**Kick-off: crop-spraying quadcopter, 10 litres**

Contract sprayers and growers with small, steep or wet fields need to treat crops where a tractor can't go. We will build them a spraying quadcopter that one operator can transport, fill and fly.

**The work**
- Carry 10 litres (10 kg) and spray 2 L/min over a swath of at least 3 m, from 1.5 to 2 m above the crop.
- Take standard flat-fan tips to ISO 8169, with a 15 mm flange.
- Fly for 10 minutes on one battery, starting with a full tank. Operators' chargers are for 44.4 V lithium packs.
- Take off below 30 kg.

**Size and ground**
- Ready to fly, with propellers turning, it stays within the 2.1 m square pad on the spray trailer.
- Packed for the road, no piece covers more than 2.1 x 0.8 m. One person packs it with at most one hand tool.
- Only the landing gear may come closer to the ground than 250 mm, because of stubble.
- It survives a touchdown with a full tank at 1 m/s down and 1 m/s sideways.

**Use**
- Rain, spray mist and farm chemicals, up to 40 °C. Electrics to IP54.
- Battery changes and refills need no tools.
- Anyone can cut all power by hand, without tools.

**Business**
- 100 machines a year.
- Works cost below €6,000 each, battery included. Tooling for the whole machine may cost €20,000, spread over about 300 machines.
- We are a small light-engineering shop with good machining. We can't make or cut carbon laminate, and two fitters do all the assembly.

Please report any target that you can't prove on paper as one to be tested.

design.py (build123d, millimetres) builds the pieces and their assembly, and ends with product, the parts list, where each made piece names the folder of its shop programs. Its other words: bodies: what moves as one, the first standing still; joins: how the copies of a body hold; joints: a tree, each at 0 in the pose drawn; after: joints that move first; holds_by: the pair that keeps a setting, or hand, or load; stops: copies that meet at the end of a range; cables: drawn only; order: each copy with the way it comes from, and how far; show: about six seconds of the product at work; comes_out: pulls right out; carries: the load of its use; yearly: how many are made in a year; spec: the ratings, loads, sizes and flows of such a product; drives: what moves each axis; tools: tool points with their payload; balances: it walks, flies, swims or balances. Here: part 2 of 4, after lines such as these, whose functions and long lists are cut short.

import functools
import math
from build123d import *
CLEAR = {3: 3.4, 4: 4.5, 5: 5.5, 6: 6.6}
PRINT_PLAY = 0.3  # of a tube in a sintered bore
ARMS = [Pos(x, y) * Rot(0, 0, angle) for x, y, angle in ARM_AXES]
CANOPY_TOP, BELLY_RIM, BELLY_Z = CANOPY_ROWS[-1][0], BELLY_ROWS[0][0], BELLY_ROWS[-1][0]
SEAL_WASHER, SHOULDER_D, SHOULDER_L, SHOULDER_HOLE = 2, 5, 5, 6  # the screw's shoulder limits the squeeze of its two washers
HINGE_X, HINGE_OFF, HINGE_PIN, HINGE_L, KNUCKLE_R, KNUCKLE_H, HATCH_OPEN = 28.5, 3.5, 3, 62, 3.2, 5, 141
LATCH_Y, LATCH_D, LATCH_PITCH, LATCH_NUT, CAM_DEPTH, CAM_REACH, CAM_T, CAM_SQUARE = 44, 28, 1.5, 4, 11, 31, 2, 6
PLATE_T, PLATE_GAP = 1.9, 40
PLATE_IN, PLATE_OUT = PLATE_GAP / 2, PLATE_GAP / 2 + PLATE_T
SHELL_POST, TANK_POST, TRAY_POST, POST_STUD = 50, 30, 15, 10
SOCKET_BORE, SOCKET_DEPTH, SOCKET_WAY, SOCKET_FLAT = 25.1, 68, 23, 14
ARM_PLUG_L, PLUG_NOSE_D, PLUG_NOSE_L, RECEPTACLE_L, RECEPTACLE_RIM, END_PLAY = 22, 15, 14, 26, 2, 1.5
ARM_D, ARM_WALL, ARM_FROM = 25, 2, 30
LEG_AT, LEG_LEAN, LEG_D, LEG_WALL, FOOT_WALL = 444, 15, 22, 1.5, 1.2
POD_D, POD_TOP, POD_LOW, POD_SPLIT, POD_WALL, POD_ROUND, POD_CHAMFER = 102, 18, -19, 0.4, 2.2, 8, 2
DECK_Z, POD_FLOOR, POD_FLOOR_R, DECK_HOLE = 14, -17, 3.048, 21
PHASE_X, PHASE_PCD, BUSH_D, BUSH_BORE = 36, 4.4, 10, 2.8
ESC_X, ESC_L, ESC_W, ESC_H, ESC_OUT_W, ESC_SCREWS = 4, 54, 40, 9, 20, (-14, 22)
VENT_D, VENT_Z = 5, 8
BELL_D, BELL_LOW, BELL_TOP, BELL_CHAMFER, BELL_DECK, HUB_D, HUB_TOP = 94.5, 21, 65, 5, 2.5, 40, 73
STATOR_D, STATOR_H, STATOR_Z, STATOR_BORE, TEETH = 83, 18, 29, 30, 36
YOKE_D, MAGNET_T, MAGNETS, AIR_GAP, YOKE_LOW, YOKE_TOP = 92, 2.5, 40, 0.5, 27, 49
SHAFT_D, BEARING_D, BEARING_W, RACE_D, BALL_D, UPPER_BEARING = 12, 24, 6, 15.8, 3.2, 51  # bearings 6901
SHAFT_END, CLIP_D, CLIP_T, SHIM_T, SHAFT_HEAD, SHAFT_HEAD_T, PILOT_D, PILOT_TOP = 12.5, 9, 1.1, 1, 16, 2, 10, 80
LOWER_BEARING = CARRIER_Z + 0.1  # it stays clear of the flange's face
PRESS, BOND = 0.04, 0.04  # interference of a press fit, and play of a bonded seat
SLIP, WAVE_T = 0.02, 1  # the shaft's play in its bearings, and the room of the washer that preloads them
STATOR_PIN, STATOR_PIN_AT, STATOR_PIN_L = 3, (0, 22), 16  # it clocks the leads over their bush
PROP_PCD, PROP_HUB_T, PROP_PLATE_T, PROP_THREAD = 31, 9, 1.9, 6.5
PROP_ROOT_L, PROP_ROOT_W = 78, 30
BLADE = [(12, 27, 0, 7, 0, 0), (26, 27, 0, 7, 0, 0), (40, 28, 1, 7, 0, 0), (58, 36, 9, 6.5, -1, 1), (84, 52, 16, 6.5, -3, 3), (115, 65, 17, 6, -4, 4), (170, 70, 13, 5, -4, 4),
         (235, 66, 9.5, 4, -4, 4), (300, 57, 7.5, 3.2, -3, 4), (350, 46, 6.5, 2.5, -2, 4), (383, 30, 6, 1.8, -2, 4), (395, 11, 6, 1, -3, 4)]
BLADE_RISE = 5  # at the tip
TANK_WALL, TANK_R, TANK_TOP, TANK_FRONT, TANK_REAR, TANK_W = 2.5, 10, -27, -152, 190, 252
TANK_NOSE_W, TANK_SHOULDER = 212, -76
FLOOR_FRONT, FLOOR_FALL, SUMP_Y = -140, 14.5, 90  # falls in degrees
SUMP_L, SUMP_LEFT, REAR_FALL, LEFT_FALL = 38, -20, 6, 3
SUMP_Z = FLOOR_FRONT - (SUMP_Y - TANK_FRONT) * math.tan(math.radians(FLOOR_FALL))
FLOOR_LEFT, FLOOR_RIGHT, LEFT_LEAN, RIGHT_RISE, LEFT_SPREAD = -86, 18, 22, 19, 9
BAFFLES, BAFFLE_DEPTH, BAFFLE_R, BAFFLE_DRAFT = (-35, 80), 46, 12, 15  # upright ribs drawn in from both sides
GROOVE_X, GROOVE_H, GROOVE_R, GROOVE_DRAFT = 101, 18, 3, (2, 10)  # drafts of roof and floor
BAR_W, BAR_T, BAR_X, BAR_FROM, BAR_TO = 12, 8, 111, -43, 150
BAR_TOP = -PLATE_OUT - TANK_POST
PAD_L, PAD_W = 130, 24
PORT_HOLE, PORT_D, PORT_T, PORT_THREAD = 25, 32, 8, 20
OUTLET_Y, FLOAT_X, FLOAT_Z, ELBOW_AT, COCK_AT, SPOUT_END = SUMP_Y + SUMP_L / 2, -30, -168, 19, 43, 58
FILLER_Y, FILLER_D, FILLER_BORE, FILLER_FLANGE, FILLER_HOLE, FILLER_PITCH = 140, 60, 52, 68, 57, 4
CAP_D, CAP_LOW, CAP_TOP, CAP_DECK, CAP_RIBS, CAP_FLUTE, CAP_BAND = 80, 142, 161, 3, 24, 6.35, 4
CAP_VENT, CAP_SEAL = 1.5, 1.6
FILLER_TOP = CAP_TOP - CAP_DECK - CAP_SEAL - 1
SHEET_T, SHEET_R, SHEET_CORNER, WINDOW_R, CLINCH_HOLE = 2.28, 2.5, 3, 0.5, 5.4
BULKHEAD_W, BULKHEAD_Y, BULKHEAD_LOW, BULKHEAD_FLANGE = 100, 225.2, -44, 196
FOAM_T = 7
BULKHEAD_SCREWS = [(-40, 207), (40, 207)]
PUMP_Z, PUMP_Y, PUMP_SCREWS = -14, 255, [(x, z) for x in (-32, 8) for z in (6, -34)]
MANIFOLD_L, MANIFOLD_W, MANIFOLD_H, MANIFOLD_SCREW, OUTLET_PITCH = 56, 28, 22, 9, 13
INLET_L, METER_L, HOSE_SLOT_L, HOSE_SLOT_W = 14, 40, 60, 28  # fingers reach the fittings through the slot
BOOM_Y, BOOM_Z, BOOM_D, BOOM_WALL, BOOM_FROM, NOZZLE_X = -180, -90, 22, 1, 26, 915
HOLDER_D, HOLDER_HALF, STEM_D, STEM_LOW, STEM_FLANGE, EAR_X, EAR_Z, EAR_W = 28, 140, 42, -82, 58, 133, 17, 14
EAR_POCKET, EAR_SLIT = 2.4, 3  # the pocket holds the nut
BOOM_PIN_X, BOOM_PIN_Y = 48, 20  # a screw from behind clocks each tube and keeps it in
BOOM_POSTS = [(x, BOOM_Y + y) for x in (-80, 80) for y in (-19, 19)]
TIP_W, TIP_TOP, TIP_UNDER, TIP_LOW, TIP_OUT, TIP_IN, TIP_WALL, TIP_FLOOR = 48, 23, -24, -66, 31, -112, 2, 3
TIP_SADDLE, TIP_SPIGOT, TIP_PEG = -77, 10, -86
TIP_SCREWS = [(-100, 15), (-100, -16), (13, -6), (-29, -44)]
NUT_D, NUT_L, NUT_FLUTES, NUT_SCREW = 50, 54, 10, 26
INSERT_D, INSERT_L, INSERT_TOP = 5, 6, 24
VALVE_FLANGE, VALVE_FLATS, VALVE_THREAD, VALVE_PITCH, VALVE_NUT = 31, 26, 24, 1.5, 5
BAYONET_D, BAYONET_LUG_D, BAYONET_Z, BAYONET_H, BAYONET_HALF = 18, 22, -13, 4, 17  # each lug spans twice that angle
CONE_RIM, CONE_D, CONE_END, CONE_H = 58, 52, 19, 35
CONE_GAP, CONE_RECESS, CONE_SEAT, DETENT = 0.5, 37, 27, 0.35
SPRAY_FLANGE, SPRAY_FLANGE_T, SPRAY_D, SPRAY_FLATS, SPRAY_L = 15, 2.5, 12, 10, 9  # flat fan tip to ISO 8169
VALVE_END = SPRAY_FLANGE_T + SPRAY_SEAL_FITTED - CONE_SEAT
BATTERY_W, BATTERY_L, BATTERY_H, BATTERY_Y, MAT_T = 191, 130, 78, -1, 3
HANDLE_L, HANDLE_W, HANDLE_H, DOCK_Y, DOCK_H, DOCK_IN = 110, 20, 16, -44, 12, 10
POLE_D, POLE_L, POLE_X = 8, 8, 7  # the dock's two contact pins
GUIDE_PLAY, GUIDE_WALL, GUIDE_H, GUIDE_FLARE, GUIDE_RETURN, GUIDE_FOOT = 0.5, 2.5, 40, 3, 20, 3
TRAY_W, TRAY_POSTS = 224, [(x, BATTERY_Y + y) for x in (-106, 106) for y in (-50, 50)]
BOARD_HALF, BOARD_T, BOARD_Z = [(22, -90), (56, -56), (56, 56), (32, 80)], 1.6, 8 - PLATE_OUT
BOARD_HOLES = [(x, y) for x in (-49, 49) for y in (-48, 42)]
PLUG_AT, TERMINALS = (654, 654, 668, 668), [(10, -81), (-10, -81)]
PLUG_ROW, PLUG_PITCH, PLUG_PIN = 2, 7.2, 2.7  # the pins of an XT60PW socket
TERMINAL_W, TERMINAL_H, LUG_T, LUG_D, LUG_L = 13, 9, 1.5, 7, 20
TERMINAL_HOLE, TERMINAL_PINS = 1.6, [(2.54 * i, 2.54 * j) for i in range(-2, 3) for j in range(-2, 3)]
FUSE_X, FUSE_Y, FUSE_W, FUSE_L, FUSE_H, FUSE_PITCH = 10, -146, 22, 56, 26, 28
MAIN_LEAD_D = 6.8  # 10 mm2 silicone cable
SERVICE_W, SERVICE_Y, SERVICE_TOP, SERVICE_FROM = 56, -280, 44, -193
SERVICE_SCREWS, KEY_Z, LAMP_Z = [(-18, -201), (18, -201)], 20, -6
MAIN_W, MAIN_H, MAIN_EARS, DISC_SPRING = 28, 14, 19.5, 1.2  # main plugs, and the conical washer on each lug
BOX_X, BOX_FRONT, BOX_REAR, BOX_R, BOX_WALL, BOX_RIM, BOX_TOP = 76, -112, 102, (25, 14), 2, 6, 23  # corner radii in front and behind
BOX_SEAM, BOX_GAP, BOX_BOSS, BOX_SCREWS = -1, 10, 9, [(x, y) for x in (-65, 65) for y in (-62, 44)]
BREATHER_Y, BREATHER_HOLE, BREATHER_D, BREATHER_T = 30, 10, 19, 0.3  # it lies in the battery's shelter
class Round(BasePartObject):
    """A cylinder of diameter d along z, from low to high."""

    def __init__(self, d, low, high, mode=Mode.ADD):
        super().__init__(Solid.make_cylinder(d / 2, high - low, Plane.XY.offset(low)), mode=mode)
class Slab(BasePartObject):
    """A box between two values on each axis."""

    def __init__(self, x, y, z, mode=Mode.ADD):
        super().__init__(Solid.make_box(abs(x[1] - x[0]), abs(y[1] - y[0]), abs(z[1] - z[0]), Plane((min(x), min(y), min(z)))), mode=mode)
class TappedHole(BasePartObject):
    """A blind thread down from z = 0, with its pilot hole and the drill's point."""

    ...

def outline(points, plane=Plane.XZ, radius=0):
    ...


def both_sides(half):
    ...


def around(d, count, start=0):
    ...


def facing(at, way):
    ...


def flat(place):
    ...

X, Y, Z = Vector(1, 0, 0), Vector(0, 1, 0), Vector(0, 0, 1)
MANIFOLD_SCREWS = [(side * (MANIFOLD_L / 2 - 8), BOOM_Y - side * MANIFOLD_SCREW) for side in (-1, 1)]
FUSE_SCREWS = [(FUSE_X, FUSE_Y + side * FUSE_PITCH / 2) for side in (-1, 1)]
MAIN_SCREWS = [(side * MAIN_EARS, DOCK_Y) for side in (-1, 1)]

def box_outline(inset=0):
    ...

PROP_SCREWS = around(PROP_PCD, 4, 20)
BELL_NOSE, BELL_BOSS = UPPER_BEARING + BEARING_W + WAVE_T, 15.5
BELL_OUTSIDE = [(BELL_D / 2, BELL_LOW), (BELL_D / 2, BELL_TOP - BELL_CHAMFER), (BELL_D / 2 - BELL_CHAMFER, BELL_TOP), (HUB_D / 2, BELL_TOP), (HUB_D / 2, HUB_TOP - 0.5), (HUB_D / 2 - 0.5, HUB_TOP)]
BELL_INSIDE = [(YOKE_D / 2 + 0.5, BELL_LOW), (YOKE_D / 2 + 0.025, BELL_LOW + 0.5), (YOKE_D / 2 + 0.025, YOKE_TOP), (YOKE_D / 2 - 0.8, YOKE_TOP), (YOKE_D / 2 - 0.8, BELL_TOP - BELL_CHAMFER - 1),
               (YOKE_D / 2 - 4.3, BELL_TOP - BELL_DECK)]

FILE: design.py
BELL_BORE = [(SHAFT_D / 2, BELL_TOP - BELL_DECK), (SHAFT_D / 2, HUB_TOP - SHAFT_HEAD_T), (SHAFT_HEAD / 2 + 0.1, HUB_TOP - SHAFT_HEAD_T), (SHAFT_HEAD / 2 + 0.1, HUB_TOP)]
THRUST_L = BELL_TOP - BELL_DECK - BELL_NOSE


def make_bell():
    with BuildPart() as bell:
        revolve(outline(BELL_OUTSIDE + (BELL_INSIDE + BELL_BORE)[::-1]), Axis.Z)
        with Locations(*[(x, y, HUB_TOP) for x, y in PROP_SCREWS]):
            TappedHole(3, PROP_THREAD)
    return bell.part


def make_thrust_sleeve():
    with BuildPart() as sleeve:
        Round(BELL_BOSS, 0, THRUST_L)
        Round(SHAFT_D + 0.1, 0, THRUST_L, Mode.SUBTRACT)
    return sleeve.part


CLIP_Z = LOWER_BEARING - SHIM_T - CLIP_T
SHAFT_SIDE = [(SHAFT_D / 2 - 0.5, SHAFT_END), ((SHAFT_D - SLIP) / 2, SHAFT_END + 0.5), ((SHAFT_D - SLIP) / 2, BELL_NOSE + 1), ((SHAFT_D + PRESS) / 2, BELL_NOSE + 1.5),
              ((SHAFT_D + PRESS) / 2, HUB_TOP - SHAFT_HEAD_T), (SHAFT_HEAD / 2, HUB_TOP - SHAFT_HEAD_T), (SHAFT_HEAD / 2, HUB_TOP - 0.2), (PILOT_D / 2 - 0.025, HUB_TOP - 0.2),
              (PILOT_D / 2 - 0.025, PILOT_TOP - 0.5), (PILOT_D / 2 - 0.5, PILOT_TOP)]


def make_motor_shaft():
    """It slides into its bearings by hand. The head takes the bell's lift, and the pilot above it centres the propeller."""
    with BuildPart() as shaft:
        revolve(outline([(0, SHAFT_END), *SHAFT_SIDE, (0, PILOT_TOP)]), Axis.Z)
        Round(SHAFT_HEAD, CLIP_Z - 0.05, CLIP_Z + CLIP_T, Mode.SUBTRACT)
        Round(CLIP_D, CLIP_Z - 0.05, CLIP_Z + CLIP_T)
    return shaft.part


def make_propeller_plate():
    with BuildPart() as plate:
        with BuildSketch() as plate_face:
            Circle(HUB_D / 2)
            SlotOverall(PROP_ROOT_L, PROP_ROOT_W, rotation=90)
            fillet(plate_face.vertices().filter_by(lambda v: 1 < abs(v.Y) < HUB_D / 2), 10)
            Circle(4, mode=Mode.SUBTRACT)
            with Locations(*PROP_SCREWS):
                Circle(CLEAR[3] / 2, mode=Mode.SUBTRACT)
        extrude(amount=PROP_PLATE_T)
    return plate.part


# ---------------------------------------------------------------- tank

def slope(degrees):
    return math.tan(math.radians(degrees))


def tank_faces():
    """Each face of the tank as a point on it and the way out."""
    taper = (TANK_W - TANK_NOSE_W) / 2 / (TANK_SHOULDER - TANK_FRONT)
    return [((0, 0, TANK_TOP), Z), ((0, TANK_FRONT, 0), -Y), ((0, TANK_REAR, 0), Y),
            *[((side * TANK_W / 2, TANK_SHOULDER, 0), Vector(side, -lean, 0)) for side in (-1, 1) for lean in (0, taper)],
            ((0, TANK_FRONT, FLOOR_FRONT), Vector(0, -slope(FLOOR_FALL), -1)), ((0, 0, SUMP_Z), -Z),
            ((0, SUMP_Y + SUMP_L, SUMP_Z), Vector(0, slope(REAR_FALL), -1)), ((SUMP_LEFT, 0, SUMP_Z), Vector(-slope(LEFT_FALL), 0, -1)),
            ((FLOOR_RIGHT, TANK_FRONT, FLOOR_FRONT), Vector(slope(RIGHT_RISE), -slope(FLOOR_FALL), -1)),
            ((FLOOR_LEFT, TANK_FRONT, FLOOR_FRONT), Vector(-1, -slope(LEFT_SPREAD), -slope(LEFT_LEAN)))]


def recess(corners, plane, radius):
    """A drafted recess with its inmost corner or corners rounded, grown by the radius of the tank's edges."""
    with BuildSketch(plane) as sketch:
        Polygon(*corners, align=None)
        fillet(sketch.vertices().filter_by(lambda v: abs(v.X) < TANK_W / 2), radius)
        offset(amount=TANK_R, kind=Kind.INTERSECTION)
    return sketch.sketch


@functools.cache
def tank_body(inset=0):
    """A core with sharp edges, grown all round."""
    far, tip, roof = TANK_W / 2 + 5, TANK_W / 2 - BAFFLE_DEPTH, BAR_TOP + (GROOVE_X - BAR_X + BAR_W / 2) * slope(GROOVE_DRAFT[0])
    apex = tip + BAFFLE_R - BAFFLE_R / math.sin(math.radians(BAFFLE_DRAFT))
    mouth, rise, drop = (far - apex) * slope(BAFFLE_DRAFT), *[(far - GROOVE_X) * slope(draft) for draft in GROOVE_DRAFT]
    with BuildPart() as body:
        Box(600, 600, 600)
        for point, way in tank_faces():
            split(bisect_by=Plane(point, z_dir=way).offset(-TANK_R), keep=Keep.BOTTOM)
        for side in (-1, 1):
            for y in BAFFLES:
                baffle = [(side * apex, y), (side * far, y - side * mouth), (side * far, y + side * mouth)]
                extrude(recess(baffle, Plane.XY, BAFFLE_R), amount=300, dir=-Z, mode=Mode.SUBTRACT)
            groove = [(side * GROOVE_X, roof), (side * GROOVE_X, roof - GROOVE_H), (side * far, roof - GROOVE_H - drop), (side * far, roof + rise)][::side]
            extrude(recess(groove, Plane.XZ.offset(-BAFFLES[0]), GROOVE_R), amount=300, dir=Y, mode=Mode.SUBTRACT)
        offset(amount=TANK_R - inset, kind=Kind.ARC)
    return body.part


PORT_FACES = [Location(Plane((0, OUTLET_Y, SUMP_Z), x_dir=-X, z_dir=-Z)), Location(Plane((FLOAT_X, TANK_REAR, FLOAT_Z), x_dir=-X, z_dir=Y))]


def make_tank():
    with BuildPart() as tank:
        add(tank_body())
        add(tank_body(TANK_WALL), mode=Mode.SUBTRACT)
        with Locations((0, FILLER_Y)):
            Round(FILLER_HOLE, TANK_TOP - 5, TANK_TOP + 1, Mode.SUBTRACT)
        with Locations(*PORT_FACES):
            Round(PORT_HOLE, -5, 1, Mode.SUBTRACT)
    return tank.part


FILLER_OUTSIDE = [(FILLER_HOLE / 2 - 0.6, TANK_TOP - TANK_WALL), (FILLER_HOLE / 2 - 0.1, TANK_TOP - TANK_WALL + 0.5), (FILLER_HOLE / 2 - 0.1, TANK_TOP), (FILLER_FLANGE / 2, TANK_TOP),
                  (FILLER_FLANGE / 2, TANK_TOP + 4), (FILLER_D / 2, TANK_TOP + 4), (FILLER_D / 2, FILLER_TOP - 1.5), (FILLER_D / 2 - 1.5, FILLER_TOP)]
FILLER_THREAD = 18


def make_filler_neck():
    with BuildPart() as neck:
        revolve(outline([*FILLER_OUTSIDE, (FILLER_BORE / 2, FILLER_TOP), (FILLER_BORE / 2, TANK_TOP - TANK_WALL)]), Axis.Z)
    return neck.part


CAP_ROOF, CAP_RELIEF, CAP_LEAD = CAP_TOP - CAP_DECK, 6, 2  # two turns of thread lie between lead-in and relief
CAP_FLUTES = around(CAP_D + CAP_FLUTE - 3, CAP_RIBS)


def make_filler_cap():
    with BuildPart() as cap:
        Round(CAP_D, CAP_LOW, CAP_TOP)
        chamfer(cap.edges().sort_by(Axis.Z)[-1], 1)
        Round(FILLER_D, CAP_LOW, CAP_ROOF, Mode.SUBTRACT)
        Round(FILLER_D + 0.6, CAP_ROOF - CAP_RELIEF, CAP_ROOF, Mode.SUBTRACT)
        Round(FILLER_D + 0.6, CAP_LOW, CAP_LOW + CAP_LEAD, Mode.SUBTRACT)
        Round(CAP_VENT, CAP_ROOF, CAP_TOP, Mode.SUBTRACT)
        with Locations(*CAP_FLUTES):
            Round(CAP_FLUTE, CAP_LOW + CAP_BAND, CAP_TOP, Mode.SUBTRACT)
    return cap.part


PORT_OUTSIDE = [(PORT_HOLE / 2 - 0.6, -TANK_WALL), (PORT_HOLE / 2 - 0.1, 0.5 - TANK_WALL), (PORT_HOLE / 2 - 0.1, 0), (PORT_D / 2, 0), (PORT_D / 2, PORT_T)]


def make_tank_port():
    with BuildPart() as port:
        revolve(outline([*PORT_OUTSIDE, (PORT_THREAD / 2, PORT_T), (PORT_THREAD / 2, -TANK_WALL)]), Axis.Z)
    return port.part


def make_tank_bar():
    with BuildPart() as bar:
        Slab((-BAR_W / 2, BAR_W / 2), (BAR_FROM, BAR_TO), (-BAR_T, 0))
        with Locations(*[(0, y) for y in BAFFLES]):
            Round(CLEAR[4], -BAR_T, 0, Mode.SUBTRACT)
    return bar.part


def make_tank_pad():
    with BuildPart() as pad:
        with BuildSketch():
            RectangleRounded(PAD_L, PAD_W, 4)
        extrude(amount=FOAM_T)
    return pad.part


def ring(outside, inside, thickness):
    with BuildPart() as piece:
        Round(outside, 0, thickness)
        Round(inside, 0, thickness, Mode.SUBTRACT)
    return piece.part


def make_cap_gasket():
    return ring(FILLER_D + 0.7, FILLER_BORE - 4, 2)


# ---------------------------------------------------------------- pump bay and service bay

def bent_strip(width, start, corner, end):
    """A right-angled strip across x; the points (y, z) run along its inside."""
    first, second = (Vector(*start) - Vector(*corner)).normalized(), (Vector(*end) - Vector(*corner)).normalized()
    heel = Vector(*corner) - (first + second) * SHEET_T
    with BuildPart() as strip:
        with BuildSketch(Plane.YZ) as side:
            Polygon(start, corner, end, *[(p.X, p.Y) for p in (Vector(*end) - first * SHEET_T, heel, Vector(*start) - second * SHEET_T)], align=None)
            fillet(side.vertices().sort_by_distance(corner)[0], SHEET_R)
            fillet(side.vertices().sort_by_distance(heel)[0], SHEET_R + SHEET_T)
        extrude(amount=width / 2, both=True)
        fillet(strip.edges().filter_by(GeomType.LINE).filter_by(lambda e: abs(e.length - SHEET_T) < 0.01), SHEET_CORNER)
    return strip.part


def make_bulkhead():
    with BuildPart() as bulkhead:
        add(bent_strip(BULKHEAD_W, (BULKHEAD_FLANGE, PLATE_OUT), (BULKHEAD_Y, PLATE_OUT), (BULKHEAD_Y, BULKHEAD_LOW)))
        with Locations(*[(x, y, PLATE_OUT) for x, y in BULKHEAD_SCREWS], *[facing((x, BULKHEAD_Y, z), Y) for x, z in PUMP_SCREWS]):
            Round(CLEAR[4], -1, 3, Mode.SUBTRACT)
    return bulkhead.part


def make_bulkhead_gasket():
    with BuildPart() as gasket:
        with BuildSketch():
            RectangleRounded(BULKHEAD_W, FOAM_T, 2)
        extrude(amount=FOAM_T)
    return gasket.part


KEY_SCREWS = [(side * 13, KEY_Z) for side in (-1, 1)]
LAMP_SCREWS = [(side * 13, LAMP_Z) for side in (-1, 1)]
SERVICE_WINDOWS = [(KEY_Z, MAIN_H + 0.6, MAIN_W + 0.6), (LAMP_Z, 16, 9)]  # z, width, height


def make_service_bracket():
    floor = -PLATE_IN + SHEET_T
    with BuildPart() as bracket:
        add(bent_strip(SERVICE_W, (SERVICE_FROM, floor), (SERVICE_Y, floor), (SERVICE_Y, SERVICE_TOP)))
        with Locations(*[(x, y, -PLATE_IN) for x, y in SERVICE_SCREWS]):
            Round(CLEAR[4], -1, 3, Mode.SUBTRACT)
        with BuildSketch(Plane.XZ.offset(-SERVICE_Y)):
            with Locations(*KEY_SCREWS, *LAMP_SCREWS):
                Circle(CLEAR[3] / 2)
            for z, width, height in SERVICE_WINDOWS:
                with Locations((0, z)):
                    RectangleRounded(width, height, WINDOW_R)
        extrude(amount=SHEET_T, mode=Mode.SUBTRACT)
    return bracket.part


def tray_outline(width, length):
    with BuildSketch() as sketch:
        with Locations((0, BATTERY_Y)):
            RectangleRounded(width, length, 6)
            with GridLocations(114, 58, 2, 2):
                RectangleRounded(54, 46, 8, mode=Mode.SUBTRACT)
        with Locations((0, BATTERY_Y + 15)):
            RectangleRounded(40, 74, 8, mode=Mode.SUBTRACT)
    return sketch.sketch


def make_battery_tray():
    with BuildPart() as tray:
        with BuildSketch():
            add(tray_outline(TRAY_W, BATTERY_L + 2 * (GUIDE_PLAY + GUIDE_WALL)))
            with Locations(*TRAY_POSTS):
                Circle(CLEAR[4] / 2, mode=Mode.SUBTRACT)
            with Locations((0, DOCK_Y)):
                RectangleRounded(MAIN_W + 1, MAIN_H + 1, 1, mode=Mode.SUBTRACT)
            with Locations(*MAIN_SCREWS):
                Circle(CLEAR[3] / 2, mode=Mode.SUBTRACT)
        extrude(amount=PLATE_T)
    return tray.part


def make_battery_mat():
    with BuildPart() as mat:
        with BuildSketch():
            add(tray_outline(BATTERY_W - 2, BATTERY_L - 2))
            with Locations((0, DOCK_Y)):
                RectangleRounded(2 * MAIN_EARS + 9, MAIN_H + 4, 3, mode=Mode.SUBTRACT)
        extrude(amount=MAT_T)
    return mat.part


def funnel(grow):
    """The pack's outline, grown, with a flared mouth."""
    with BuildPart() as body:
        for z, flare in ((0, 0), (GUIDE_H - 3 * GUIDE_FLARE, 0), (GUIDE_H, GUIDE_FLARE)):
            with BuildSketch(Plane.XY.offset(z)):
                RectangleRounded(BATTERY_W + 2 * (grow + flare), BATTERY_L + 2 * (grow + flare), 3 + grow + flare)
        loft(ruled=True)
    return body.part


def make_battery_guide():
    """One takes each end of the pack, and leads it onto its socket."""
    holes = [(x, y - BATTERY_Y) for x, y in TRAY_POSTS if x > 0]
    with BuildPart() as guide:
        add(funnel(GUIDE_PLAY + GUIDE_WALL))
        Slab((0, TRAY_W / 2), (holes[0][1] - 10, holes[1][1] + 10), (0, GUIDE_FOOT))
        for _, y in holes:
            for side in (-1, 1):
                rib = [(BATTERY_W / 2, 0), (TRAY_W / 2 - 1, 0), (TRAY_W / 2 - 1, GUIDE_FOOT), (BATTERY_W / 2, GUIDE_H - 3 * GUIDE_FLARE)]
                extrude(outline(rib, Plane.XZ.offset(8 * side - y)), amount=1, both=True)
        add(funnel(GUIDE_PLAY), mode=Mode.SUBTRACT)
        split(bisect_by=Plane.YZ.offset(BATTERY_W / 2 - GUIDE_RETURN), keep=Keep.TOP)
        with Locations(*holes):
            Round(CLEAR[4], 0, GUIDE_FOOT, Mode.SUBTRACT)
    return guide.part


TUB_RIM, COVER_RIM = BOX_SEAM - BOX_GAP / 2, BOX_SEAM + BOX_GAP / 2


def box_band(width, low, high):
    with BuildPart() as band:
        with BuildSketch(Plane.XY.offset(low)):
            add(box_outline())
            add(box_outline(width), mode=Mode.SUBTRACT)
        extrude(amount=high - low)
    return band.part


def box_bosses(low, high, web):
    """A boss at each screw, tied to the wall between the two heights of web."""
    with BuildPart() as bosses:
        for x, y in BOX_SCREWS:
            with Locations((x, y)):
                Round(BOX_BOSS, low, high)
            Slab((x, math.copysign(BOX_X - 1, x)), (y - 2, y + 2), web)
    return bosses.part


def make_board_tub():
    """Its foot is bedded on the lower plate; its bosses set the squeeze of the seals."""
    with BuildPart() as tub:
        add(box_band(BOX_WALL, -PLATE_IN, TUB_RIM))
        for low in (-PLATE_IN, TUB_RIM - BOX_WALL):
            add(box_band(BOX_RIM, low, low + BOX_WALL))
        add(box_bosses(-PLATE_IN, BOX_SEAM, (-PLATE_IN, TUB_RIM)))
        with Locations(*BOX_SCREWS):
            Round(2.4, BOX_SEAM - 12, BOX_SEAM, Mode.SUBTRACT)
    return tub.part


def make_board_cover():
    """It lifts out through the upper plate. A fin stands between the battery's two terminals, and the barometer breathes through the hole in its top."""
    with BuildPart() as cover:
        extrude(Plane.XY.offset(BOX_TOP) * box_outline(), amount=-BOX_WALL)
        add(box_band(BOX_WALL, COVER_RIM, BOX_TOP))
        add(box_band(BOX_RIM, COVER_RIM, COVER_RIM + BOX_WALL))
        add(box_bosses(BOX_SEAM, BOX_TOP, (COVER_RIM, BOX_TOP)))
        Slab((-1, 1), (TERMINALS[0][1] - LUG_L - 2, TERMINALS[0][1] + TERMINAL_W / 2 + 2), (BOARD_Z + BOARD_T + 2, BOX_TOP))
        with Locations(*BOX_SCREWS):
            Round(3.2, BOX_SEAM, BOX_TOP, Mode.SUBTRACT)
            Round(6.2, COVER_RIM, BOX_TOP, Mode.SUBTRACT)
        with Locations((0, BREATHER_Y)):
            Round(BREATHER_HOLE, BOX_TOP - BOX_WALL, BOX_TOP, Mode.SUBTRACT)
    return cover.part


def make_box_seal():
    """One lies on the tub and one under the cover; the leads pass between the two, which close round them."""
    return box_band(BOX_RIM, 0, FOAM_T)


def make_distribution_board():
    with BuildPart() as board:
        with BuildSketch():
            Polygon(*both_sides(BOARD_HALF), align=None)
            with Locations(*BOARD_HOLES):
                Circle(1.6, mode=Mode.SUBTRACT)
            with Locations(*[flat(arm * Pos(PLUG_ROW - at, side * PLUG_PITCH / 2)) for arm, at in zip(ARMS, PLUG_AT) for side in (-1, 1)]):
                Circle(PLUG_PIN / 2, mode=Mode.SUBTRACT)
            with Locations(*TERMINALS), Locations(*TERMINAL_PINS):
                Circle(TERMINAL_HOLE / 2, mode=Mode.SUBTRACT)
        extrude(amount=BOARD_T)
    return board.part


MANIFOLD = Pos(0, BOOM_Y, -PLATE_OUT)
GALLERY_Z, GALLERY_D, GALLERY_END, INLET_THREAD, INLET_DEPTH, OUTLET_THREAD, OUTLET_DEPTH = -11, 5, -17, 10, 11.5, 6, 7.5


def make_manifold():
    """One M10 x 1 inlet and three M6 outlets on a gallery. It is screwed on from below."""
    with BuildPart() as block:
        Slab((-MANIFOLD_L / 2, MANIFOLD_L / 2), (-MANIFOLD_W / 2, MANIFOLD_W / 2), (-MANIFOLD_H, 0))
        with Locations(facing((0, 0, GALLERY_Z), X)):
            Round(GALLERY_D, GALLERY_END, MANIFOLD_L / 2, Mode.SUBTRACT)
            Round(INLET_THREAD - 1, MANIFOLD_L / 2 - INLET_DEPTH - 2, MANIFOLD_L / 2, Mode.SUBTRACT)
            Round(INLET_THREAD, MANIFOLD_L / 2 - INLET_DEPTH, MANIFOLD_L / 2, Mode.SUBTRACT)
        with Locations(*[(k * OUTLET_PITCH, 0) for k in (-1, 0, 1)]):
            Round(OUTLET_THREAD - 1, -MANIFOLD_H, GALLERY_Z, Mode.SUBTRACT)
            Round(OUTLET_THREAD, -MANIFOLD_H, OUTLET_DEPTH - MANIFOLD_H, Mode.SUBTRACT)
        with Locations(*[(x, y - BOOM_Y) for x, y in MANIFOLD_SCREWS]):
            Round(CLEAR[4], -MANIFOLD_H, 0, Mode.SUBTRACT)
    return block.part


# ---------------------------------------------------------------- boom

BOOM = Pos(0, BOOM_Y, BOOM_Z)
BOOM_SIDES = [BOOM, BOOM * Rot(0, 0, 180)]
TIPS = [side * Pos(NOZZLE_X, 0) for side in BOOM_SIDES]
NOZZLES = [tip * Pos(0, 0, TIP_LOW) for tip in TIPS] + [BOOM * Pos(0, 0, STEM_LOW)]
BOOM_PINS = [facing((side * BOOM_PIN_X, BOOM_PIN_Y, 0), Y) for side in (1, -1)]


def flatted(d, across, low, high):
    """A cylinder with two flats that face along x."""
    with BuildPart() as piece:
        Round(d, low, high)
        Slab((-across / 2, across / 2), (-d, d), (low, high), Mode.INTERSECT)
    return piece.part


def sector(d, low, high, start, end):
    with BuildPart() as piece:
        revolve(outline([(0, low), (d / 2, low), (d / 2, high), (0, high)], Plane.XZ.rotated((0, 0, start))), Axis.Z, end - start)
    return piece.part


def valve_seat(z):
    """A pocket whose flats clock the valve, on a floor that starts at z, and the hole for the valve's thread."""
    with BuildPart() as seat:
        add(flatted(VALVE_FLANGE + 0.5, VALVE_FLATS + PRINT_PLAY, z + TIP_FLOOR, z + TIP_FLOOR + 7))
        Round(VALVE_THREAD + 0.4, z - 1, z + TIP_FLOOR)
    return seat.part


def make_boom_holder():
    """The boom's halves plug into its slit ends, and the middle nozzle hangs in its stem."""
    top, bore = BELLY_Z - BOOM_Z, (BOOM_D + PRINT_PLAY) / 2
    with BuildPart() as holder:
        Cylinder(HOLDER_D / 2, 2 * HOLDER_HALF, rotation=(0, 90, 0))
        revolve(outline([(0, STEM_LOW), (STEM_D / 2 - 1, STEM_LOW), (STEM_D / 2, STEM_LOW + 1), (STEM_D / 2, -34), (STEM_FLANGE / 2 - 2, -28), (STEM_FLANGE / 2 - 2, -24),
                         (STEM_D / 2 + 2, -18), (STEM_D / 2 + 2, top - 0.5), (0, top - 0.5)]), Axis.Z)
        with BuildSketch(Plane.XY.offset(top)):
            RectangleRounded(HOSE_SLOT_L + 10, HOSE_SLOT_W + 10, 12)
        extrude(amount=-2.5)
        with Locations(*BOOM_PINS):
            Round(INSERT_D + 5, -BOOM_PIN_Y, 0)
        for x in sorted({x for x, _ in BOOM_POSTS}):
            with BuildSketch(Plane.XY.offset(top)):
                with Locations((x, 0)):
                    SlotCenterToCenter(BOOM_POSTS[1][1] - BOOM_POSTS[0][1], 16, rotation=90)
            extrude(amount=-8)
        with Locations((-EAR_X, 0), (EAR_X, 0)):
            Slab((EAR_X - HOLDER_HALF, HOLDER_HALF - EAR_X), (-EAR_W / 2, EAR_W / 2), (10, EAR_Z + 4.5))
        for side in (-1, 1):
            with Locations(facing((0, 0, 0), X * side)):
                Round(2 * bore, BOOM_FROM - 1, HOLDER_HALF, Mode.SUBTRACT)
                Round(BOOM_D - 2 * BOOM_WALL, 0, BOOM_FROM, Mode.SUBTRACT)
            Slab((side * (HOLDER_HALF - 36), side * HOLDER_HALF), (-EAR_SLIT / 2, EAR_SLIT / 2), (0, EAR_Z + 5), Mode.SUBTRACT)
            with Locations(facing((side * EAR_X, 0, EAR_Z), Y)):
                Round(CLEAR[3], -EAR_W / 2, EAR_W / 2, Mode.SUBTRACT)
            with BuildSketch(Plane.XZ.offset(-EAR_W / 2)):
                with Locations((side * EAR_X, EAR_Z)):
                    RegularPolygon(2.9, 6, major_radius=False)
            extrude(amount=EAR_POCKET, mode=Mode.SUBTRACT)
        with Locations(*BOOM_PINS):
            Round(CLEAR[4], -BOOM_PIN_Y, 0, Mode.SUBTRACT)
            Round(INSERT_D, -INSERT_L - 1, 0, Mode.SUBTRACT)
        Round(STEM_D - 5, STEM_LOW + TIP_FLOOR + 6, top, Mode.SUBTRACT)
        add(valve_seat(STEM_LOW), mode=Mode.SUBTRACT)
        with Locations(*[(x, y - BOOM_Y) for x, y in BOOM_POSTS]):
            Round(CLEAR[4], 0, top, Mode.SUBTRACT)
    return holder.part

def tip_body(inset):
    with BuildPart() as body:
        with BuildSketch(Plane.XZ) as side:
            Polygon((TIP_IN, TIP_TOP), (TIP_IN, TIP_UNDER), (-68, TIP_UNDER), (-49, -53), (-26, TIP_LOW), (TIP_OUT - 4, TIP_LOW), (TIP_OUT + 3, TIP_TOP), align=None)
            for corner, radius in (((TIP_OUT + 3, TIP_TOP), 42), ((-68, TIP_UNDER), 20), ((-49, -53), 30)):
                fillet(side.vertices().sort_by_distance(corner)[0], radius)
            if inset:
                offset(amount=-inset, kind=Kind.INTERSECTION)
        extrude(amount=TIP_W / 2 - inset, both=True)
        rims = body.edges().filter_by(lambda e: e.bounding_box().size.Y < 0.01 and e.center().X > TIP_IN + 3 and e.center().Z > TIP_LOW + 3)
        fillet(rims, 7 - inset)
    return body.part


@functools.cache
def tip_housing():
    with BuildPart() as housing:
        add(tip_body(0))
        with BuildPart(mode=Mode.SUBTRACT):
            add(tip_body(TIP_WALL))
            Slab((TIP_IN, TIP_SADDLE), (-13, 13), (TIP_UNDER, TIP_TOP), Mode.SUBTRACT)
            Round(VALVE_FLANGE + 6, TIP_LOW, TIP_LOW + TIP_FLOOR + 6, Mode.SUBTRACT)
            with Locations(*[facing((x, 0, z), Y) for x, z in TIP_SCREWS]):
                Round(9.5, -TIP_W, TIP_W, Mode.SUBTRACT)
        with Locations(facing((TIP_IN, 0, 0), X)):
            Round(NUT_D - 10.4, -TIP_SPIGOT, 0)
            Round(BOOM_D, -TIP_SPIGOT, TIP_SADDLE - TIP_IN + 1, Mode.SUBTRACT)
        add(valve_seat(TIP_LOW), mode=Mode.SUBTRACT)
    return housing.part


def make_tip_housing():
    """The half with the screws' pilot holes."""
    with BuildPart() as half:
        add(tip_housing())
        split(bisect_by=Plane.XZ.offset(0.15), keep=Keep.TOP)
        with Locations(*[facing((x, 0, z), -Y) for x, z in TIP_SCREWS]):
            Round(2.4, 0, 11, Mode.SUBTRACT)
    return half.part


def make_tip_cover():
    """The half with the counterbores, and with a peg that clocks the housing on the boom."""
    with BuildPart() as half:
        add(tip_housing())
        split(bisect_by=Plane.XZ.offset(-0.15), keep=Keep.BOTTOM)
        with Locations(*[facing((x, 0, z), Y) for x, z in TIP_SCREWS]):
            Round(3.2, 0, 4, Mode.SUBTRACT)
            Round(6.4, 4, TIP_W, Mode.SUBTRACT)
        with Locations(facing((TIP_PEG, 0, 0), Y)):
            Round(3.8, BOOM_D / 2 - 2, BOOM_D / 2 + 1)
    return half.part


NUT = Pos(TIP_IN, 0) * Rot(0, -90, 0)  # its z runs inward from the housing, its x points up


def make_tip_collar():
    r, bore = NUT_D / 2, (BOOM_D + PRINT_PLAY) / 2
    with BuildPart() as collar:
        revolve(outline([(r - 5, 0), (r - 1, 0), (r, 1), (r, NUT_L - 12), (r - 8, NUT_L), (bore, NUT_L), (bore, NUT_L - 6), (r - 8, NUT_L - 6), (r - 3, NUT_L - 13),
                         (r - 3, TIP_SPIGOT + 2), (r - 5, TIP_SPIGOT)]), Axis.Z)
        with Locations(facing((0, 0, NUT_SCREW), X)):
            Round(INSERT_D + 5, bore + 2, r - 1.5)
            Round(CLEAR[4], 0, r + 1, Mode.SUBTRACT)
            Round(INSERT_D, INSERT_TOP - INSERT_L, r + 1, Mode.SUBTRACT)
        with Locations(*around(NUT_D + 8, NUT_FLUTES, 180 / NUT_FLUTES)):
            Round(10.4, 6, NUT_L, Mode.SUBTRACT)
    return collar.part


CONE_OUTSIDE = [(CONE_RIM / 2, -CONE_GAP), (CONE_RIM / 2, -2.5), (CONE_D / 2, -3.5), (CONE_END / 2 + 1, 2 - CONE_H), (CONE_END / 2 - 1.5, -CONE_H)]
CONE_BORE, CONE_POCKET, CONE_FLOOR = (BAYONET_D + PRINT_PLAY) / 2, (SPRAY_FLANGE + 0.6) / 2, -VALVE_NUT - 2
CONE_INSIDE = [(CONE_RECESS / 2, -CONE_GAP), (CONE_RECESS / 2, CONE_FLOOR), (CONE_BORE, CONE_FLOOR), (CONE_BORE, VALVE_END - 1), (CONE_POCKET, VALVE_END - 1),
               (CONE_POCKET, -CONE_SEAT), (0, -CONE_SEAT), (0, -CONE_H)]


def make_nozzle_cone():
    """A quarter-turn cap. Its ramps squeeze the seal, its slot keys the tip, and its stops and detents leave the fan along the boom."""
    way_d, low = BAYONET_LUG_D + 0.6, BAYONET_Z - BAYONET_H - 1
    with BuildPart() as track:
        add(sector(way_d, low, BAYONET_Z, -BAYONET_HALF - 1, 90))
        add(sector(way_d, low, CONE_FLOOR, 88 - BAYONET_HALF, 92 + BAYONET_HALF))
        with BuildPart():
            add(sector(way_d, low, CONE_FLOOR, 35, 90))
            split(bisect_by=Plane(Rot(0, 0, 40) * Pos(0, 0, BAYONET_Z) * Rot(12, 0, 0)), keep=Keep.BOTTOM)
        with Locations(Rot(0, 0, BAYONET_HALF + 7) * facing((0, 0, BAYONET_Z + 1.5 - DETENT), X)):
            Round(3, CONE_BORE - 1, way_d, Mode.SUBTRACT)
    with BuildPart() as cone:
        revolve(outline(CONE_OUTSIDE + CONE_INSIDE[::-1]), Axis.Z)
        with PolarLocations(0, 2):
            add(track.part, mode=Mode.SUBTRACT)
        add(Rot(0, 0, 90) * flatted(SPRAY_D + PRINT_PLAY, SPRAY_FLATS + PRINT_PLAY, -CONE_H, -CONE_SEAT), mode=Mode.SUBTRACT)
    return cone.part


# ---------------------------------------------------------------- bought units

def blade_section(radius, chord, angle, thickness, sweep, camber):
    foil = [(-0.5, 0.04), (-0.2, 0.42), (0.15, 0.6), (0.42, 0.36), (0.5, -0.02), (0.42, -0.3), (0.15, -0.4), (-0.2, -0.26), (-0.5, -0.04)]
    points = [Vector(radius, u * chord, v * thickness + camber / 100 * chord * (1 - 4 * u * u)).rotate(Axis.X, angle) + Y * sweep + Z * BLADE_RISE * (radius / BLADE[-1][0]) ** 2 for u, v in foil]
    return Wire([Edge.make_spline(points, parameters=[0, 3, 6, 8.5, 10, 11.5, 14, 17, 20]), Edge.make_line(points[-1], points[0])])


def propeller(spin):
    blade = Solid.make_loft([blade_section(*station) for station in BLADE]).moved(Pos(0, 0, PROP_HUB_T / 2 - 0.8))
    blade = (blade if spin > 0 else blade.mirror(Plane.XZ)).rotate(Axis.Z, 90)
    with BuildPart() as prop:
        Round(HUB_D + 1, 0, PROP_HUB_T)
        with BuildSketch():
            SlotOverall(PROP_ROOT_L, PROP_ROOT_W, rotation=90)
        extrude(amount=PROP_HUB_T)
        with PolarLocations(0, 2):
            add(blade)
        Round(PILOT_D, -1, PROP_HUB_T, Mode.SUBTRACT)
        with Locations(*PROP_SCREWS):
            Round(3.2, -1, PROP_HUB_T + 1, Mode.SUBTRACT)
    return prop.part


def make_anticlockwise_propeller():
    return propeller(1)


def make_clockwise_propeller():
    return propeller(-1)


def make_stator_core():
    with BuildPart() as core:
        with BuildSketch():
            Circle(STATOR_D / 2)
            Circle(STATOR_D / 2 - 1.4, mode=Mode.SUBTRACT)
            with PolarLocations(STATOR_D / 2, TEETH, 180 / TEETH):
                Rectangle(4, 1.6, mode=Mode.SUBTRACT)
            with PolarLocations(34, TEETH):
                Rectangle(13, 2.4)
            Circle(28)
            with PolarLocations(21, 6):
                Circle(3.5, mode=Mode.SUBTRACT)
            with Locations(STATOR_PIN_AT):
                Circle(STATOR_PIN / 2 + 0.1, mode=Mode.SUBTRACT)
            Circle(STATOR_BORE / 2, mode=Mode.SUBTRACT)
        extrude(amount=STATOR_H)
    return core.part


def make_stator_winding():
    with BuildPart() as winding:
        with BuildPart(mode=Mode.PRIVATE) as coil:
            with BuildSketch(Plane.YZ.offset(29)):
                with Locations((0, STATOR_H / 2)):
                    SlotOverall(STATOR_H + 7, 4.8, rotation=90)
                    Rectangle(2.4, STATOR_H, mode=Mode.SUBTRACT)
            extrude(amount=10.6)
        with PolarLocations(0, TEETH):
            add(coil.part)
        add(Pos(0, 0, -4) * ring(2 * PHASE_X + 3, 2 * PHASE_X - 3, 2))
    return winding.part


def make_magnet_ring():
    inside = STATOR_D / 2 + AIR_GAP
    with BuildPart() as rotor:
        with BuildSketch():
            Circle(YOKE_D / 2)
            Circle(inside + MAGNET_T, mode=Mode.SUBTRACT)
            with PolarLocations(inside, MAGNETS):
                Rectangle(MAGNET_T + 0.2, 5.4, align=(Align.MIN, Align.CENTER))
        extrude(amount=YOKE_TOP - YOKE_LOW)
    return rotor.part


def make_bearing_inner_ring():
    with BuildPart() as inner:
        add(ring(RACE_D, SHAFT_D, BEARING_W))
        with Locations((0, 0, BEARING_W / 2)):
            Torus((SHAFT_D + BEARING_D) / 4, BALL_D / 2 + 0.02, mode=Mode.SUBTRACT)
    return inner.part


def make_bearing_outer_ring():
    """Its row of balls runs in the inner ring's groove."""
    with BuildPart() as outer:
        add(ring(BEARING_D, RACE_D + 0.6, BEARING_W))
        with Locations((0, 0, BEARING_W / 2)):
            Torus((SHAFT_D + BEARING_D) / 4, BALL_D / 2)
    return outer.part


def make_speed_controller():
    with BuildPart() as esc:
        with BuildSketch():
            RectangleRounded(ESC_L, ESC_W, 4)
        extrude(amount=ESC_H)
        Slab((-ESC_L / 2, 6 - ESC_L / 2), (-10, 10), (ESC_H, 21))
        Slab((ESC_L / 2 - 4, ESC_L / 2 + 9), (-ESC_OUT_W / 2, ESC_OUT_W / 2), (3, ESC_H + 2))
        with Locations(facing((0, -9, ESC_H + 5), X), facing((0, 9, ESC_H + 5), X)):
            Round(12.5, -16, 12)
        with Locations(*[(x - ESC_X, 0) for x in ESC_SCREWS]):
            Round(3, 0, 6, Mode.SUBTRACT)
    return esc.part


def make_pump():
    """Diaphragm head with a 12 mm inlet below and an 8 mm outlet at its end, crankcase, foot and stator."""
    foot = BULKHEAD_Y + SHEET_T - PUMP_Y
    with BuildPart() as pump:
        with BuildSketch(Plane.YZ.offset(-14)):
            RectangleRounded(50, 52, 9)
        extrude(amount=36)
        Slab((-40, 16), (foot, foot + 8), (-26, 26))
        with Locations(Rot(0, 90, 0)):
            Round(44, -44, -14)
            Round(30, -62, -44)
            Round(15, 22, 38)
            Round(8, 26, 38, Mode.SUBTRACT)
        Round(20, -44, -20)
        Round(12, -44, -30, Mode.SUBTRACT)
        with Locations(*[facing((x, foot, z - PUMP_Z), Y) for x, z in PUMP_SCREWS]):
            Round(4, 0, 8, Mode.SUBTRACT)
    return pump.part


def make_pump_rotor():
    with BuildPart() as rotor:
        with Locations(Rot(0, 90, 0)):
            Round(42, -66, -45)
            Round(30.2, -62.1, -45, Mode.SUBTRACT)
            with PolarLocations(10, 5):
                Round(6, -66, -62, Mode.SUBTRACT)
    return rotor.part


def hexagon(across, low, high):
    with BuildPart() as piece:
        with BuildSketch(Plane.XY.offset(low)):
            RegularPolygon(across / 2, 6, major_radius=False, rotation=30)
        extrude(amount=high - low)
    return piece.part


def make_nozzle_valve():
    """Its flange lies on z = 0."""
    with BuildPart() as valve:
        add(flatted(VALVE_FLANGE, VALVE_FLATS, 0, 6))
        Round(22, 6, 24)
        Round(12, 24, 34)
        Round(VALVE_THREAD, -TIP_FLOOR - VALVE_NUT - 1, 0)
        Round(BAYONET_D, VALVE_END - TIP_FLOOR, 0)
        with PolarLocations(0, 2):
            add(sector(BAYONET_LUG_D, BAYONET_Z - BAYONET_H - TIP_FLOOR, BAYONET_Z - TIP_FLOOR, -BAYONET_HALF, BAYONET_HALF))
        Round(6, 24, 34, Mode.SUBTRACT)
        Round(4, VALVE_END - TIP_FLOOR, 24, Mode.SUBTRACT)
    return valve.part


def thin_nut(d, across, high):
    with BuildPart() as nut:
        add(hexagon(across, 0, high))
        Round(d, 0, high, Mode.SUBTRACT)
    return nut.part


def make_spray_tip():
    with BuildPart() as tip:
        Round(SPRAY_FLANGE, 0, SPRAY_FLANGE_T)
        add(Rot(0, 0, 90) * flatted(SPRAY_D, SPRAY_FLATS, -SPRAY_L, 0))
        Round(4, 3 - SPRAY_L, SPRAY_FLANGE_T, Mode.SUBTRACT)
        Round(1, -SPRAY_L, 3 - SPRAY_L, Mode.SUBTRACT)
        Slab((-SPRAY_D, SPRAY_D), (-0.5, 0.5), (-SPRAY_L, 1.5 - SPRAY_L), Mode.SUBTRACT)
    return tip.part


def make_hose_fitting():
    with BuildPart() as fitting:
        add(hexagon(10.5, 0, 4))
        Round(10, 4, 12)
        Round(OUTLET_THREAD, -OUTLET_THREAD, 0)
        Round(6, 3, 12, Mode.SUBTRACT)
        Round(3, -OUTLET_THREAD, 3, Mode.SUBTRACT)
    return fitting.part


def make_inlet_fitting():
    with BuildPart() as fitting:
        add(hexagon(14, 0, 5))
        Round(13.5, 5, INLET_L)
        Round(INLET_THREAD, -8, 0)
        Round(8, 2, INLET_L, Mode.SUBTRACT)
        Round(5, -8, 2, Mode.SUBTRACT)
    return fitting.part


def make_flow_meter():
    """Its stem plugs into the inlet fitting, in whose O-ring it can be turned."""
    with BuildPart() as meter:
        Round(8 + PRESS, 2 - INLET_L, 2)
        Round(20, 2, METER_L - 14)
        Round(14, METER_L - 14, METER_L)
        Slab((-6, 6), (-16, 0), (6, 22))
        Round(8, METER_L - 12, METER_L, Mode.SUBTRACT)
        Round(5, 2 - INLET_L, METER_L - 12, Mode.SUBTRACT)
    return meter.part


COCK = Location(Plane((0, 0, COCK_AT), x_dir=X, z_dir=Y))


def make_tank_outlet():
    """Its mouth lies under the tank's floor. Below it come the screen with an elbow for a 12 mm hose, and the drain cock, which also flushes the screen."""
    with BuildPart() as outlet:
        Round(PORT_THREAD, -10, 0)
        add(hexagon(27, 0, 5))
        Round(24, 5, COCK_AT + 10)
        Round(12, COCK_AT + 10, SPOUT_END)
        with Locations(facing((0, 0, ELBOW_AT), Y)):
            Round(18, 0, 28)
            Round(12, 14, 28, Mode.SUBTRACT)
            Round(9, 0, 14, Mode.SUBTRACT)
        Round(14, -10, ELBOW_AT + 8, Mode.SUBTRACT)
        Round(8, ELBOW_AT, SPOUT_END, Mode.SUBTRACT)
        with Locations(COCK):
            Round(14, -8, 13, Mode.SUBTRACT)
    return outlet.part


def make_drain_cock():
    with BuildPart() as cock:
        Round(14, -8, 15)
        Slab((-15, 15), (-2.5, 2.5), (15, 26))
        with Locations(Rot(0, 90, 0)):
            Round(8, -8, 8, Mode.SUBTRACT)
    return cock.part


def make_float_switch():
    with BuildPart() as switch:
        Round(17, -58, -24)
        Round(8, -24, -10)
        Round(PORT_THREAD, -10, 0)
        add(hexagon(27, 0, 5))
        Round(10, 5, 9)
    return switch.part


def make_filler_strainer():
    with BuildPart() as basket:
        revolve(outline([(0, -60), (20, -60), (FILLER_BORE / 2 - 0.5, 0), (FILLER_D / 2 - 1.5, 0), (FILLER_D / 2 - 1.5, 1), (FILLER_BORE / 2 - 1.5, 1), (19, -59), (0, -59)]), Axis.Z)
        with PolarLocations(11, 6):
            Round(8, -60, -58, Mode.SUBTRACT)
    return basket.part


def case(width, length, height, radius=3):
    with BuildPart() as box:
        with BuildSketch():
            RectangleRounded(width, length, radius)
        extrude(amount=height)
        chamfer(box.edges().group_by(Axis.Z)[-1], 1)
    return box.part


def dock_nose(play, high):
    """The socket's nose, keyed by two cut corners."""
    with BuildPart() as nose:
        with BuildSketch() as face:
            Rectangle(MAIN_W + 2 * play, MAIN_H + 2 * play)
            chamfer(face.vertices().group_by(Axis.X)[-1], MAIN_H / 4)
        extrude(amount=high)
    return nose.part


def make_battery():
    with BuildPart() as pack:
        add(case(BATTERY_W, BATTERY_L, BATTERY_H))
        with BuildSketch(Plane.XZ) as handle:
            with Locations((0, BATTERY_H)):
                Rectangle(HANDLE_L, HANDLE_H, align=(Align.CENTER, Align.MIN))
                fillet(handle.vertices().group_by(Axis.Y)[-1], 4)
                Rectangle(HANDLE_L - 12, HANDLE_H - 4, align=(Align.CENTER, Align.MIN), mode=Mode.SUBTRACT)
        extrude(amount=HANDLE_W / 2, both=True)
        Slab((6 - HANDLE_L / 2, HANDLE_L / 2 - 6), (-30, 30), (BATTERY_H - 7, BATTERY_H), Mode.SUBTRACT)
        with Locations((0, DOCK_Y - BATTERY_Y)):
            add(dock_nose(0.1, DOCK_IN + 0.5), mode=Mode.SUBTRACT)
            with Locations((-POLE_X, 0), (POLE_X, 0)):
                Round(POLE_D + 0.04, 0, DOCK_IN + POLE_L + 1, Mode.SUBTRACT)
    return pack.part


def make_latch_housing():
    """A cup whose rim lies on z = 0."""
    with BuildPart() as housing:
        Round(LATCH_D + 4, 0, 1)
        Round(LATCH_D, 2 - CAM_DEPTH, 0)
        Round(LATCH_D - 4, -6, 1, Mode.SUBTRACT)
        Round(10.1, -CAM_DEPTH, 0, Mode.SUBTRACT)
    return housing.part


def make_latch_knob():
    with BuildPart() as knob:
        Round(LATCH_D - 4.4, -6, -5)
        Slab((-11, 11), (-2, 2), (-5, 1))
        Round(10, -CAM_DEPTH, -6)
        Slab((-CAM_SQUARE / 2, CAM_SQUARE / 2), (-CAM_SQUARE / 2, CAM_SQUARE / 2), (-CAM_DEPTH - CAM_T, -CAM_DEPTH))
        Round(4, -CAM_DEPTH - CAM_T, -6, Mode.SUBTRACT)
    return knob.part


def make_latch_cam():
    with BuildPart() as cam:
        with BuildSketch(Plane.XY.offset(-CAM_DEPTH - CAM_T)):
            with Locations((CAM_REACH / 2 - 3.5, 0)):
                RectangleRounded(CAM_REACH + 7, 13, 3)
            Rectangle(CAM_SQUARE + 0.05, CAM_SQUARE + 0.05, mode=Mode.SUBTRACT)
        extrude(amount=CAM_T)
    return cam.part


def make_arm_plug():
    """It is potted into the tube's end, which lies at z = 0; its keyed nose mates as the arm slides home."""
    with BuildPart() as plug:
        Round(ARM_D - 2 * ARM_WALL - 0.1, -ARM_PLUG_L, 0)
        add(flatted(PLUG_NOSE_D + PRESS, PLUG_NOSE_D - 2, 0, PLUG_NOSE_L))
        chamfer(plug.edges().group_by(Axis.Z)[-1], 1)
    return plug.part


def make_arm_receptacle():
    """Its rim lies on the socket's shoulder, at z = 0."""
    with BuildPart() as receptacle:
        Round(SOCKET_BORE - 0.3, -RECEPTACLE_RIM, 0)
        Round(SOCKET_WAY - 0.1, 0, RECEPTACLE_L)
        add(flatted(PLUG_NOSE_D, PLUG_NOSE_D - 2, -RECEPTACLE_RIM, PLUG_NOSE_L - RECEPTACLE_RIM), mode=Mode.SUBTRACT)
    return receptacle.part


def make_pod_vent():
    with BuildPart() as vent:
        Round(VENT_D + 2, 0, 0.8)
        Round(VENT_D + 0.3, -3.5, 0)
    return vent.part


def make_box_breather():
    with BuildPart() as patch:
        Round(BREATHER_D, 0, BREATHER_T)
    return patch.part


PORT_COLUMNS, PORT_ROWS = (-14, 0, 14), (4.5, 10.5)


def make_flight_controller():
    with BuildPart() as unit:
        add(case(48, 72, 15, 4))
        with Locations((0, -36), (0, 36)):
            with Locations(*[(x, 0, z) for x in PORT_COLUMNS for z in PORT_ROWS]):
                Box(11, 8, 4.2, mode=Mode.SUBTRACT)
    return unit.part


def plug_body(width, height, length):
    """Keyed by two cut corners; it lies on z = 0 and points along x."""
    with BuildPart() as body:
        with BuildSketch(Plane.YZ) as face:
            Rectangle(width, height, align=(Align.CENTER, Align.MIN))
            chamfer(face.vertices().group_by(Axis.X)[-1], height / 4)
        extrude(amount=length)
    return body.part


def socket_for(width, height, length):
    with BuildPart() as socket:
        add(plug_body(width, height, length))
        add(Pos(length - 7, 0, 1) * plug_body(width - 2, height - 2, 7), mode=Mode.SUBTRACT)
    return socket.part


def plug_for(width, height, length):
    with BuildPart() as plug:
        add(plug_body(width, height, length))
        add(Pos(-7, 0, 1) * plug_body(width - 2 + PRESS, height - 2, 7))
    return plug.part


DOCK_TOP = PLATE_T + MAT_T + DOCK_IN


def make_battery_socket():
    """It hangs under the tray, and its nose stands up into the pack."""
    with BuildPart() as socket:
        add(dock_nose(0, DOCK_TOP))
        chamfer(socket.edges().group_by(Axis.Z)[-1], 1.5)
        Slab((-MAIN_EARS - 4, MAIN_EARS + 4), (-9, 9), (-DOCK_H, 0))
        with Locations((-MAIN_EARS, 0), (MAIN_EARS, 0)):
            Round(3, -6, 0, Mode.SUBTRACT)
        with Locations((-POLE_X, 0), (POLE_X, 0)):
            Round(POLE_D, 2 - DOCK_H, DOCK_TOP, Mode.SUBTRACT)
            with Locations(facing((0, 0, -DOCK_H / 2), -Y)):
                Round(MAIN_LEAD_D, 0, 9, Mode.SUBTRACT)
    return socket.part


def make_key_socket():
    with BuildPart() as socket:
        add(socket_for(MAIN_W, MAIN_H, 20))
        Slab((7, 13), (-5, 5), (MAIN_H / 2 - 17, MAIN_H / 2 + 17))
        with Locations(*[facing((7, 0, MAIN_H / 2 + x), X) for x, _ in KEY_SCREWS]):
            Round(3, 0, 6, Mode.SUBTRACT)
    return socket.part


def make_power_key():
    """Its knob stands out through the window, so the canopy comes off only with the power cut."""
    with BuildPart() as key:
        add(plug_for(MAIN_W, MAIN_H, 10))
        Slab((10, 38), (-10, 10), (MAIN_H / 2 - 2, MAIN_H / 2 + 2))
        Slab((38, 43), (-10, 10), (MAIN_H / 2 - 6, MAIN_H / 2 + 6))
    return key.part


def make_power_terminal():
    with BuildPart() as terminal:
        add(case(TERMINAL_W, TERMINAL_W, TERMINAL_H, 1))
        Round(5, 0.5, TERMINAL_H, Mode.SUBTRACT)
    return terminal.part


def make_ring_lug():
    with BuildPart() as lug:
        Round(10, 0, LUG_T)
        Slab((-2.5, 2.5), (-9, 0), (0, LUG_T))
        with Locations(facing((0, 0, LUG_D / 2), -Y)):
            Round(LUG_D, 8, LUG_L)
        Round(5.3, 0, LUG_T, Mode.SUBTRACT)
    return lug.part


def make_main_fuse():
    with BuildPart() as holder:
        add(case(FUSE_W, FUSE_L, FUSE_H))
        with Locations(*[(0, y - FUSE_Y) for _, y in FUSE_SCREWS]):
            Round(3, 0, 8, Mode.SUBTRACT)
    return holder.part


CLIP_AXIS = 9


def make_cable_clip():
    """The lead runs along y."""
    with BuildPart() as clip:
        Slab((-7, 7), (-7, 7), (0, 1.5))
        Slab((-3.5, 3.5), (-3, 3), (0, CLIP_AXIS + 3.5))
        with Locations(facing((0, 0, CLIP_AXIS), Y)):
            Round(4, -3, 3, Mode.SUBTRACT)
    return clip.part


def make_status_lamp():
    """Lamp and USB socket in one unit; its face lies on z = 0."""
    with BuildPart() as lamp:
        Slab((-17, 17), (-6, 6), (-10, 0))
        Slab((-7.5, 7.5), (-4, 4), (0, 3))
        Slab((-6.5, 2), (-1.5, 1.5), (-4, 3), Mode.SUBTRACT)
        with Locations(*[(x, 0) for x, _ in LAMP_SCREWS]):
            Round(3, -7, 0, Mode.SUBTRACT)
    return lamp.part


def make_tube_plug():
    with BuildPart() as plug:
        Round(LEG_D + 4, 0, 2.5)
        fillet(plug.edges().sort_by(Axis.Z)[-1], 1.2)
        Round(LEG_D - 2 * FOOT_WALL + 0.6, -10, 0)
        Round(14, -8, 2.5, Mode.SUBTRACT)
    return plug.part


def post(length):
    with BuildPart() as piece:
        add(hexagon(8, 0, length))
        Round(4, 0, min(length, 12), Mode.SUBTRACT)
        Round(4, max(length - 12, 0), length, Mode.SUBTRACT)
    return piece.part


def make_deck_post():
    """Its stud screws into the post below, so both plates share a knock on the boom."""
    with BuildPart() as piece:
        add(hexagon(8, 0, PLATE_GAP))
        Round(4, -POST_STUD, 0)
        Round(4, PLATE_GAP - 12, PLATE_GAP, Mode.SUBTRACT)
    return piece.part


def screw(kind, d, length):
    head, high, key = {"ISO4762": {3: (5.5, 3, 2.5), 4: (7, 4, 3), 5: (8.5, 5, 4), 6: (10, 6, 5)}, "ISO7380": {3: (5.7, 1.65, 2), 4: (7.6, 2.2, 2.5), 5: (9.5, 2.75, 3)}, "TAPPING": {2.9: (5.5, 2.4, 2)}}[kind][d]
    crown = (head / 2, high - 0.3, head / 2 - 0.3) if kind == "ISO4762" else (head / 2, high * 0.3, head / 4 + 0.1)
    tip = (0.3, 2.3) if kind == "TAPPING" else (d / 2 - 0.4, 0.4)
    with BuildPart() as piece:
        revolve(outline([(0, -length), (tip[0], -length), (d / 2, tip[1] - length), (d / 2, 0), (head / 2, 0), crown[:2], (crown[2], high), (0, high)]), Axis.Z)
        add(hexagon(key, high * 0.45, high), mode=Mode.SUBTRACT)
    return piece.part


def make_collar_insert():
    with BuildPart() as insert:
        Round(INSERT_D, -INSERT_L, 0)
        Round(4, -INSERT_L, 0, Mode.SUBTRACT)
    return insert.part


def make_cable_bush():
    """Each phase lead has a hole of its own, which closes round it."""
    with BuildPart() as bush:
        Round(BUSH_D + 4, 0, 1.5)
        Round(BUSH_D + 0.4, DECK_Z - POD_TOP - 1, 0)
        with Locations(*around(PHASE_PCD, 3)):
            Round(BUSH_BORE, DECK_Z - POD_TOP - 1, 1.5, Mode.SUBTRACT)
    return bush.part


def make_clinch_nut():
    with BuildPart() as nut:
        Round(7.9, 0, 2)
        Round(CLINCH_HOLE, -0.9, 0)
        Round(4, -0.9, 2, Mode.SUBTRACT)
    return nut.part


def make_collar_screw():
    with BuildPart() as piece:
        Round(4, -16, 0)
        add(hexagon(2, -5, 0), mode=Mode.SUBTRACT)
    return piece.part


def make_canopy_screw():
    with BuildPart() as piece:
        Round(10, 0, 2.2)
        chamfer(piece.edges().sort_by(Axis.Z)[-1], 0.6)
        Round(SHOULDER_D, -SHOULDER_L, 0)
        Round(4, -SHOULDER_L - 8, 0)
        add(hexagon(2.5, 0.2, 2.2), mode=Mode.SUBTRACT)
    return piece.part


def make_hinge_pin():
    with BuildPart() as piece:
        Round(HINGE_PIN, -HINGE_L - 2, 0)
        Round(5, 0, 1)
        Round(HINGE_PIN, -HINGE_L - 1, -HINGE_L - 0.35, Mode.SUBTRACT)
        Round(2.3, -HINGE_L - 1, -HINGE_L - 0.35)
    return piece.part


def pin(d, length):
    with BuildPart() as piece:
        Round(d, 0, length)
        chamfer(piece.edges().filter_by(GeomType.CIRCLE), 0.2)
    return piece.part


def lock_nut(d):
    across, high, top = {3: (5.5, 2.4, 4), 4: (7, 3.2, 5)}[d]
    with BuildPart() as nut:
        add(hexagon(across, 0, high))
        Round(across - 0.4, high, top)
        Round(d, 0, top, Mode.SUBTRACT)
    return nut.part
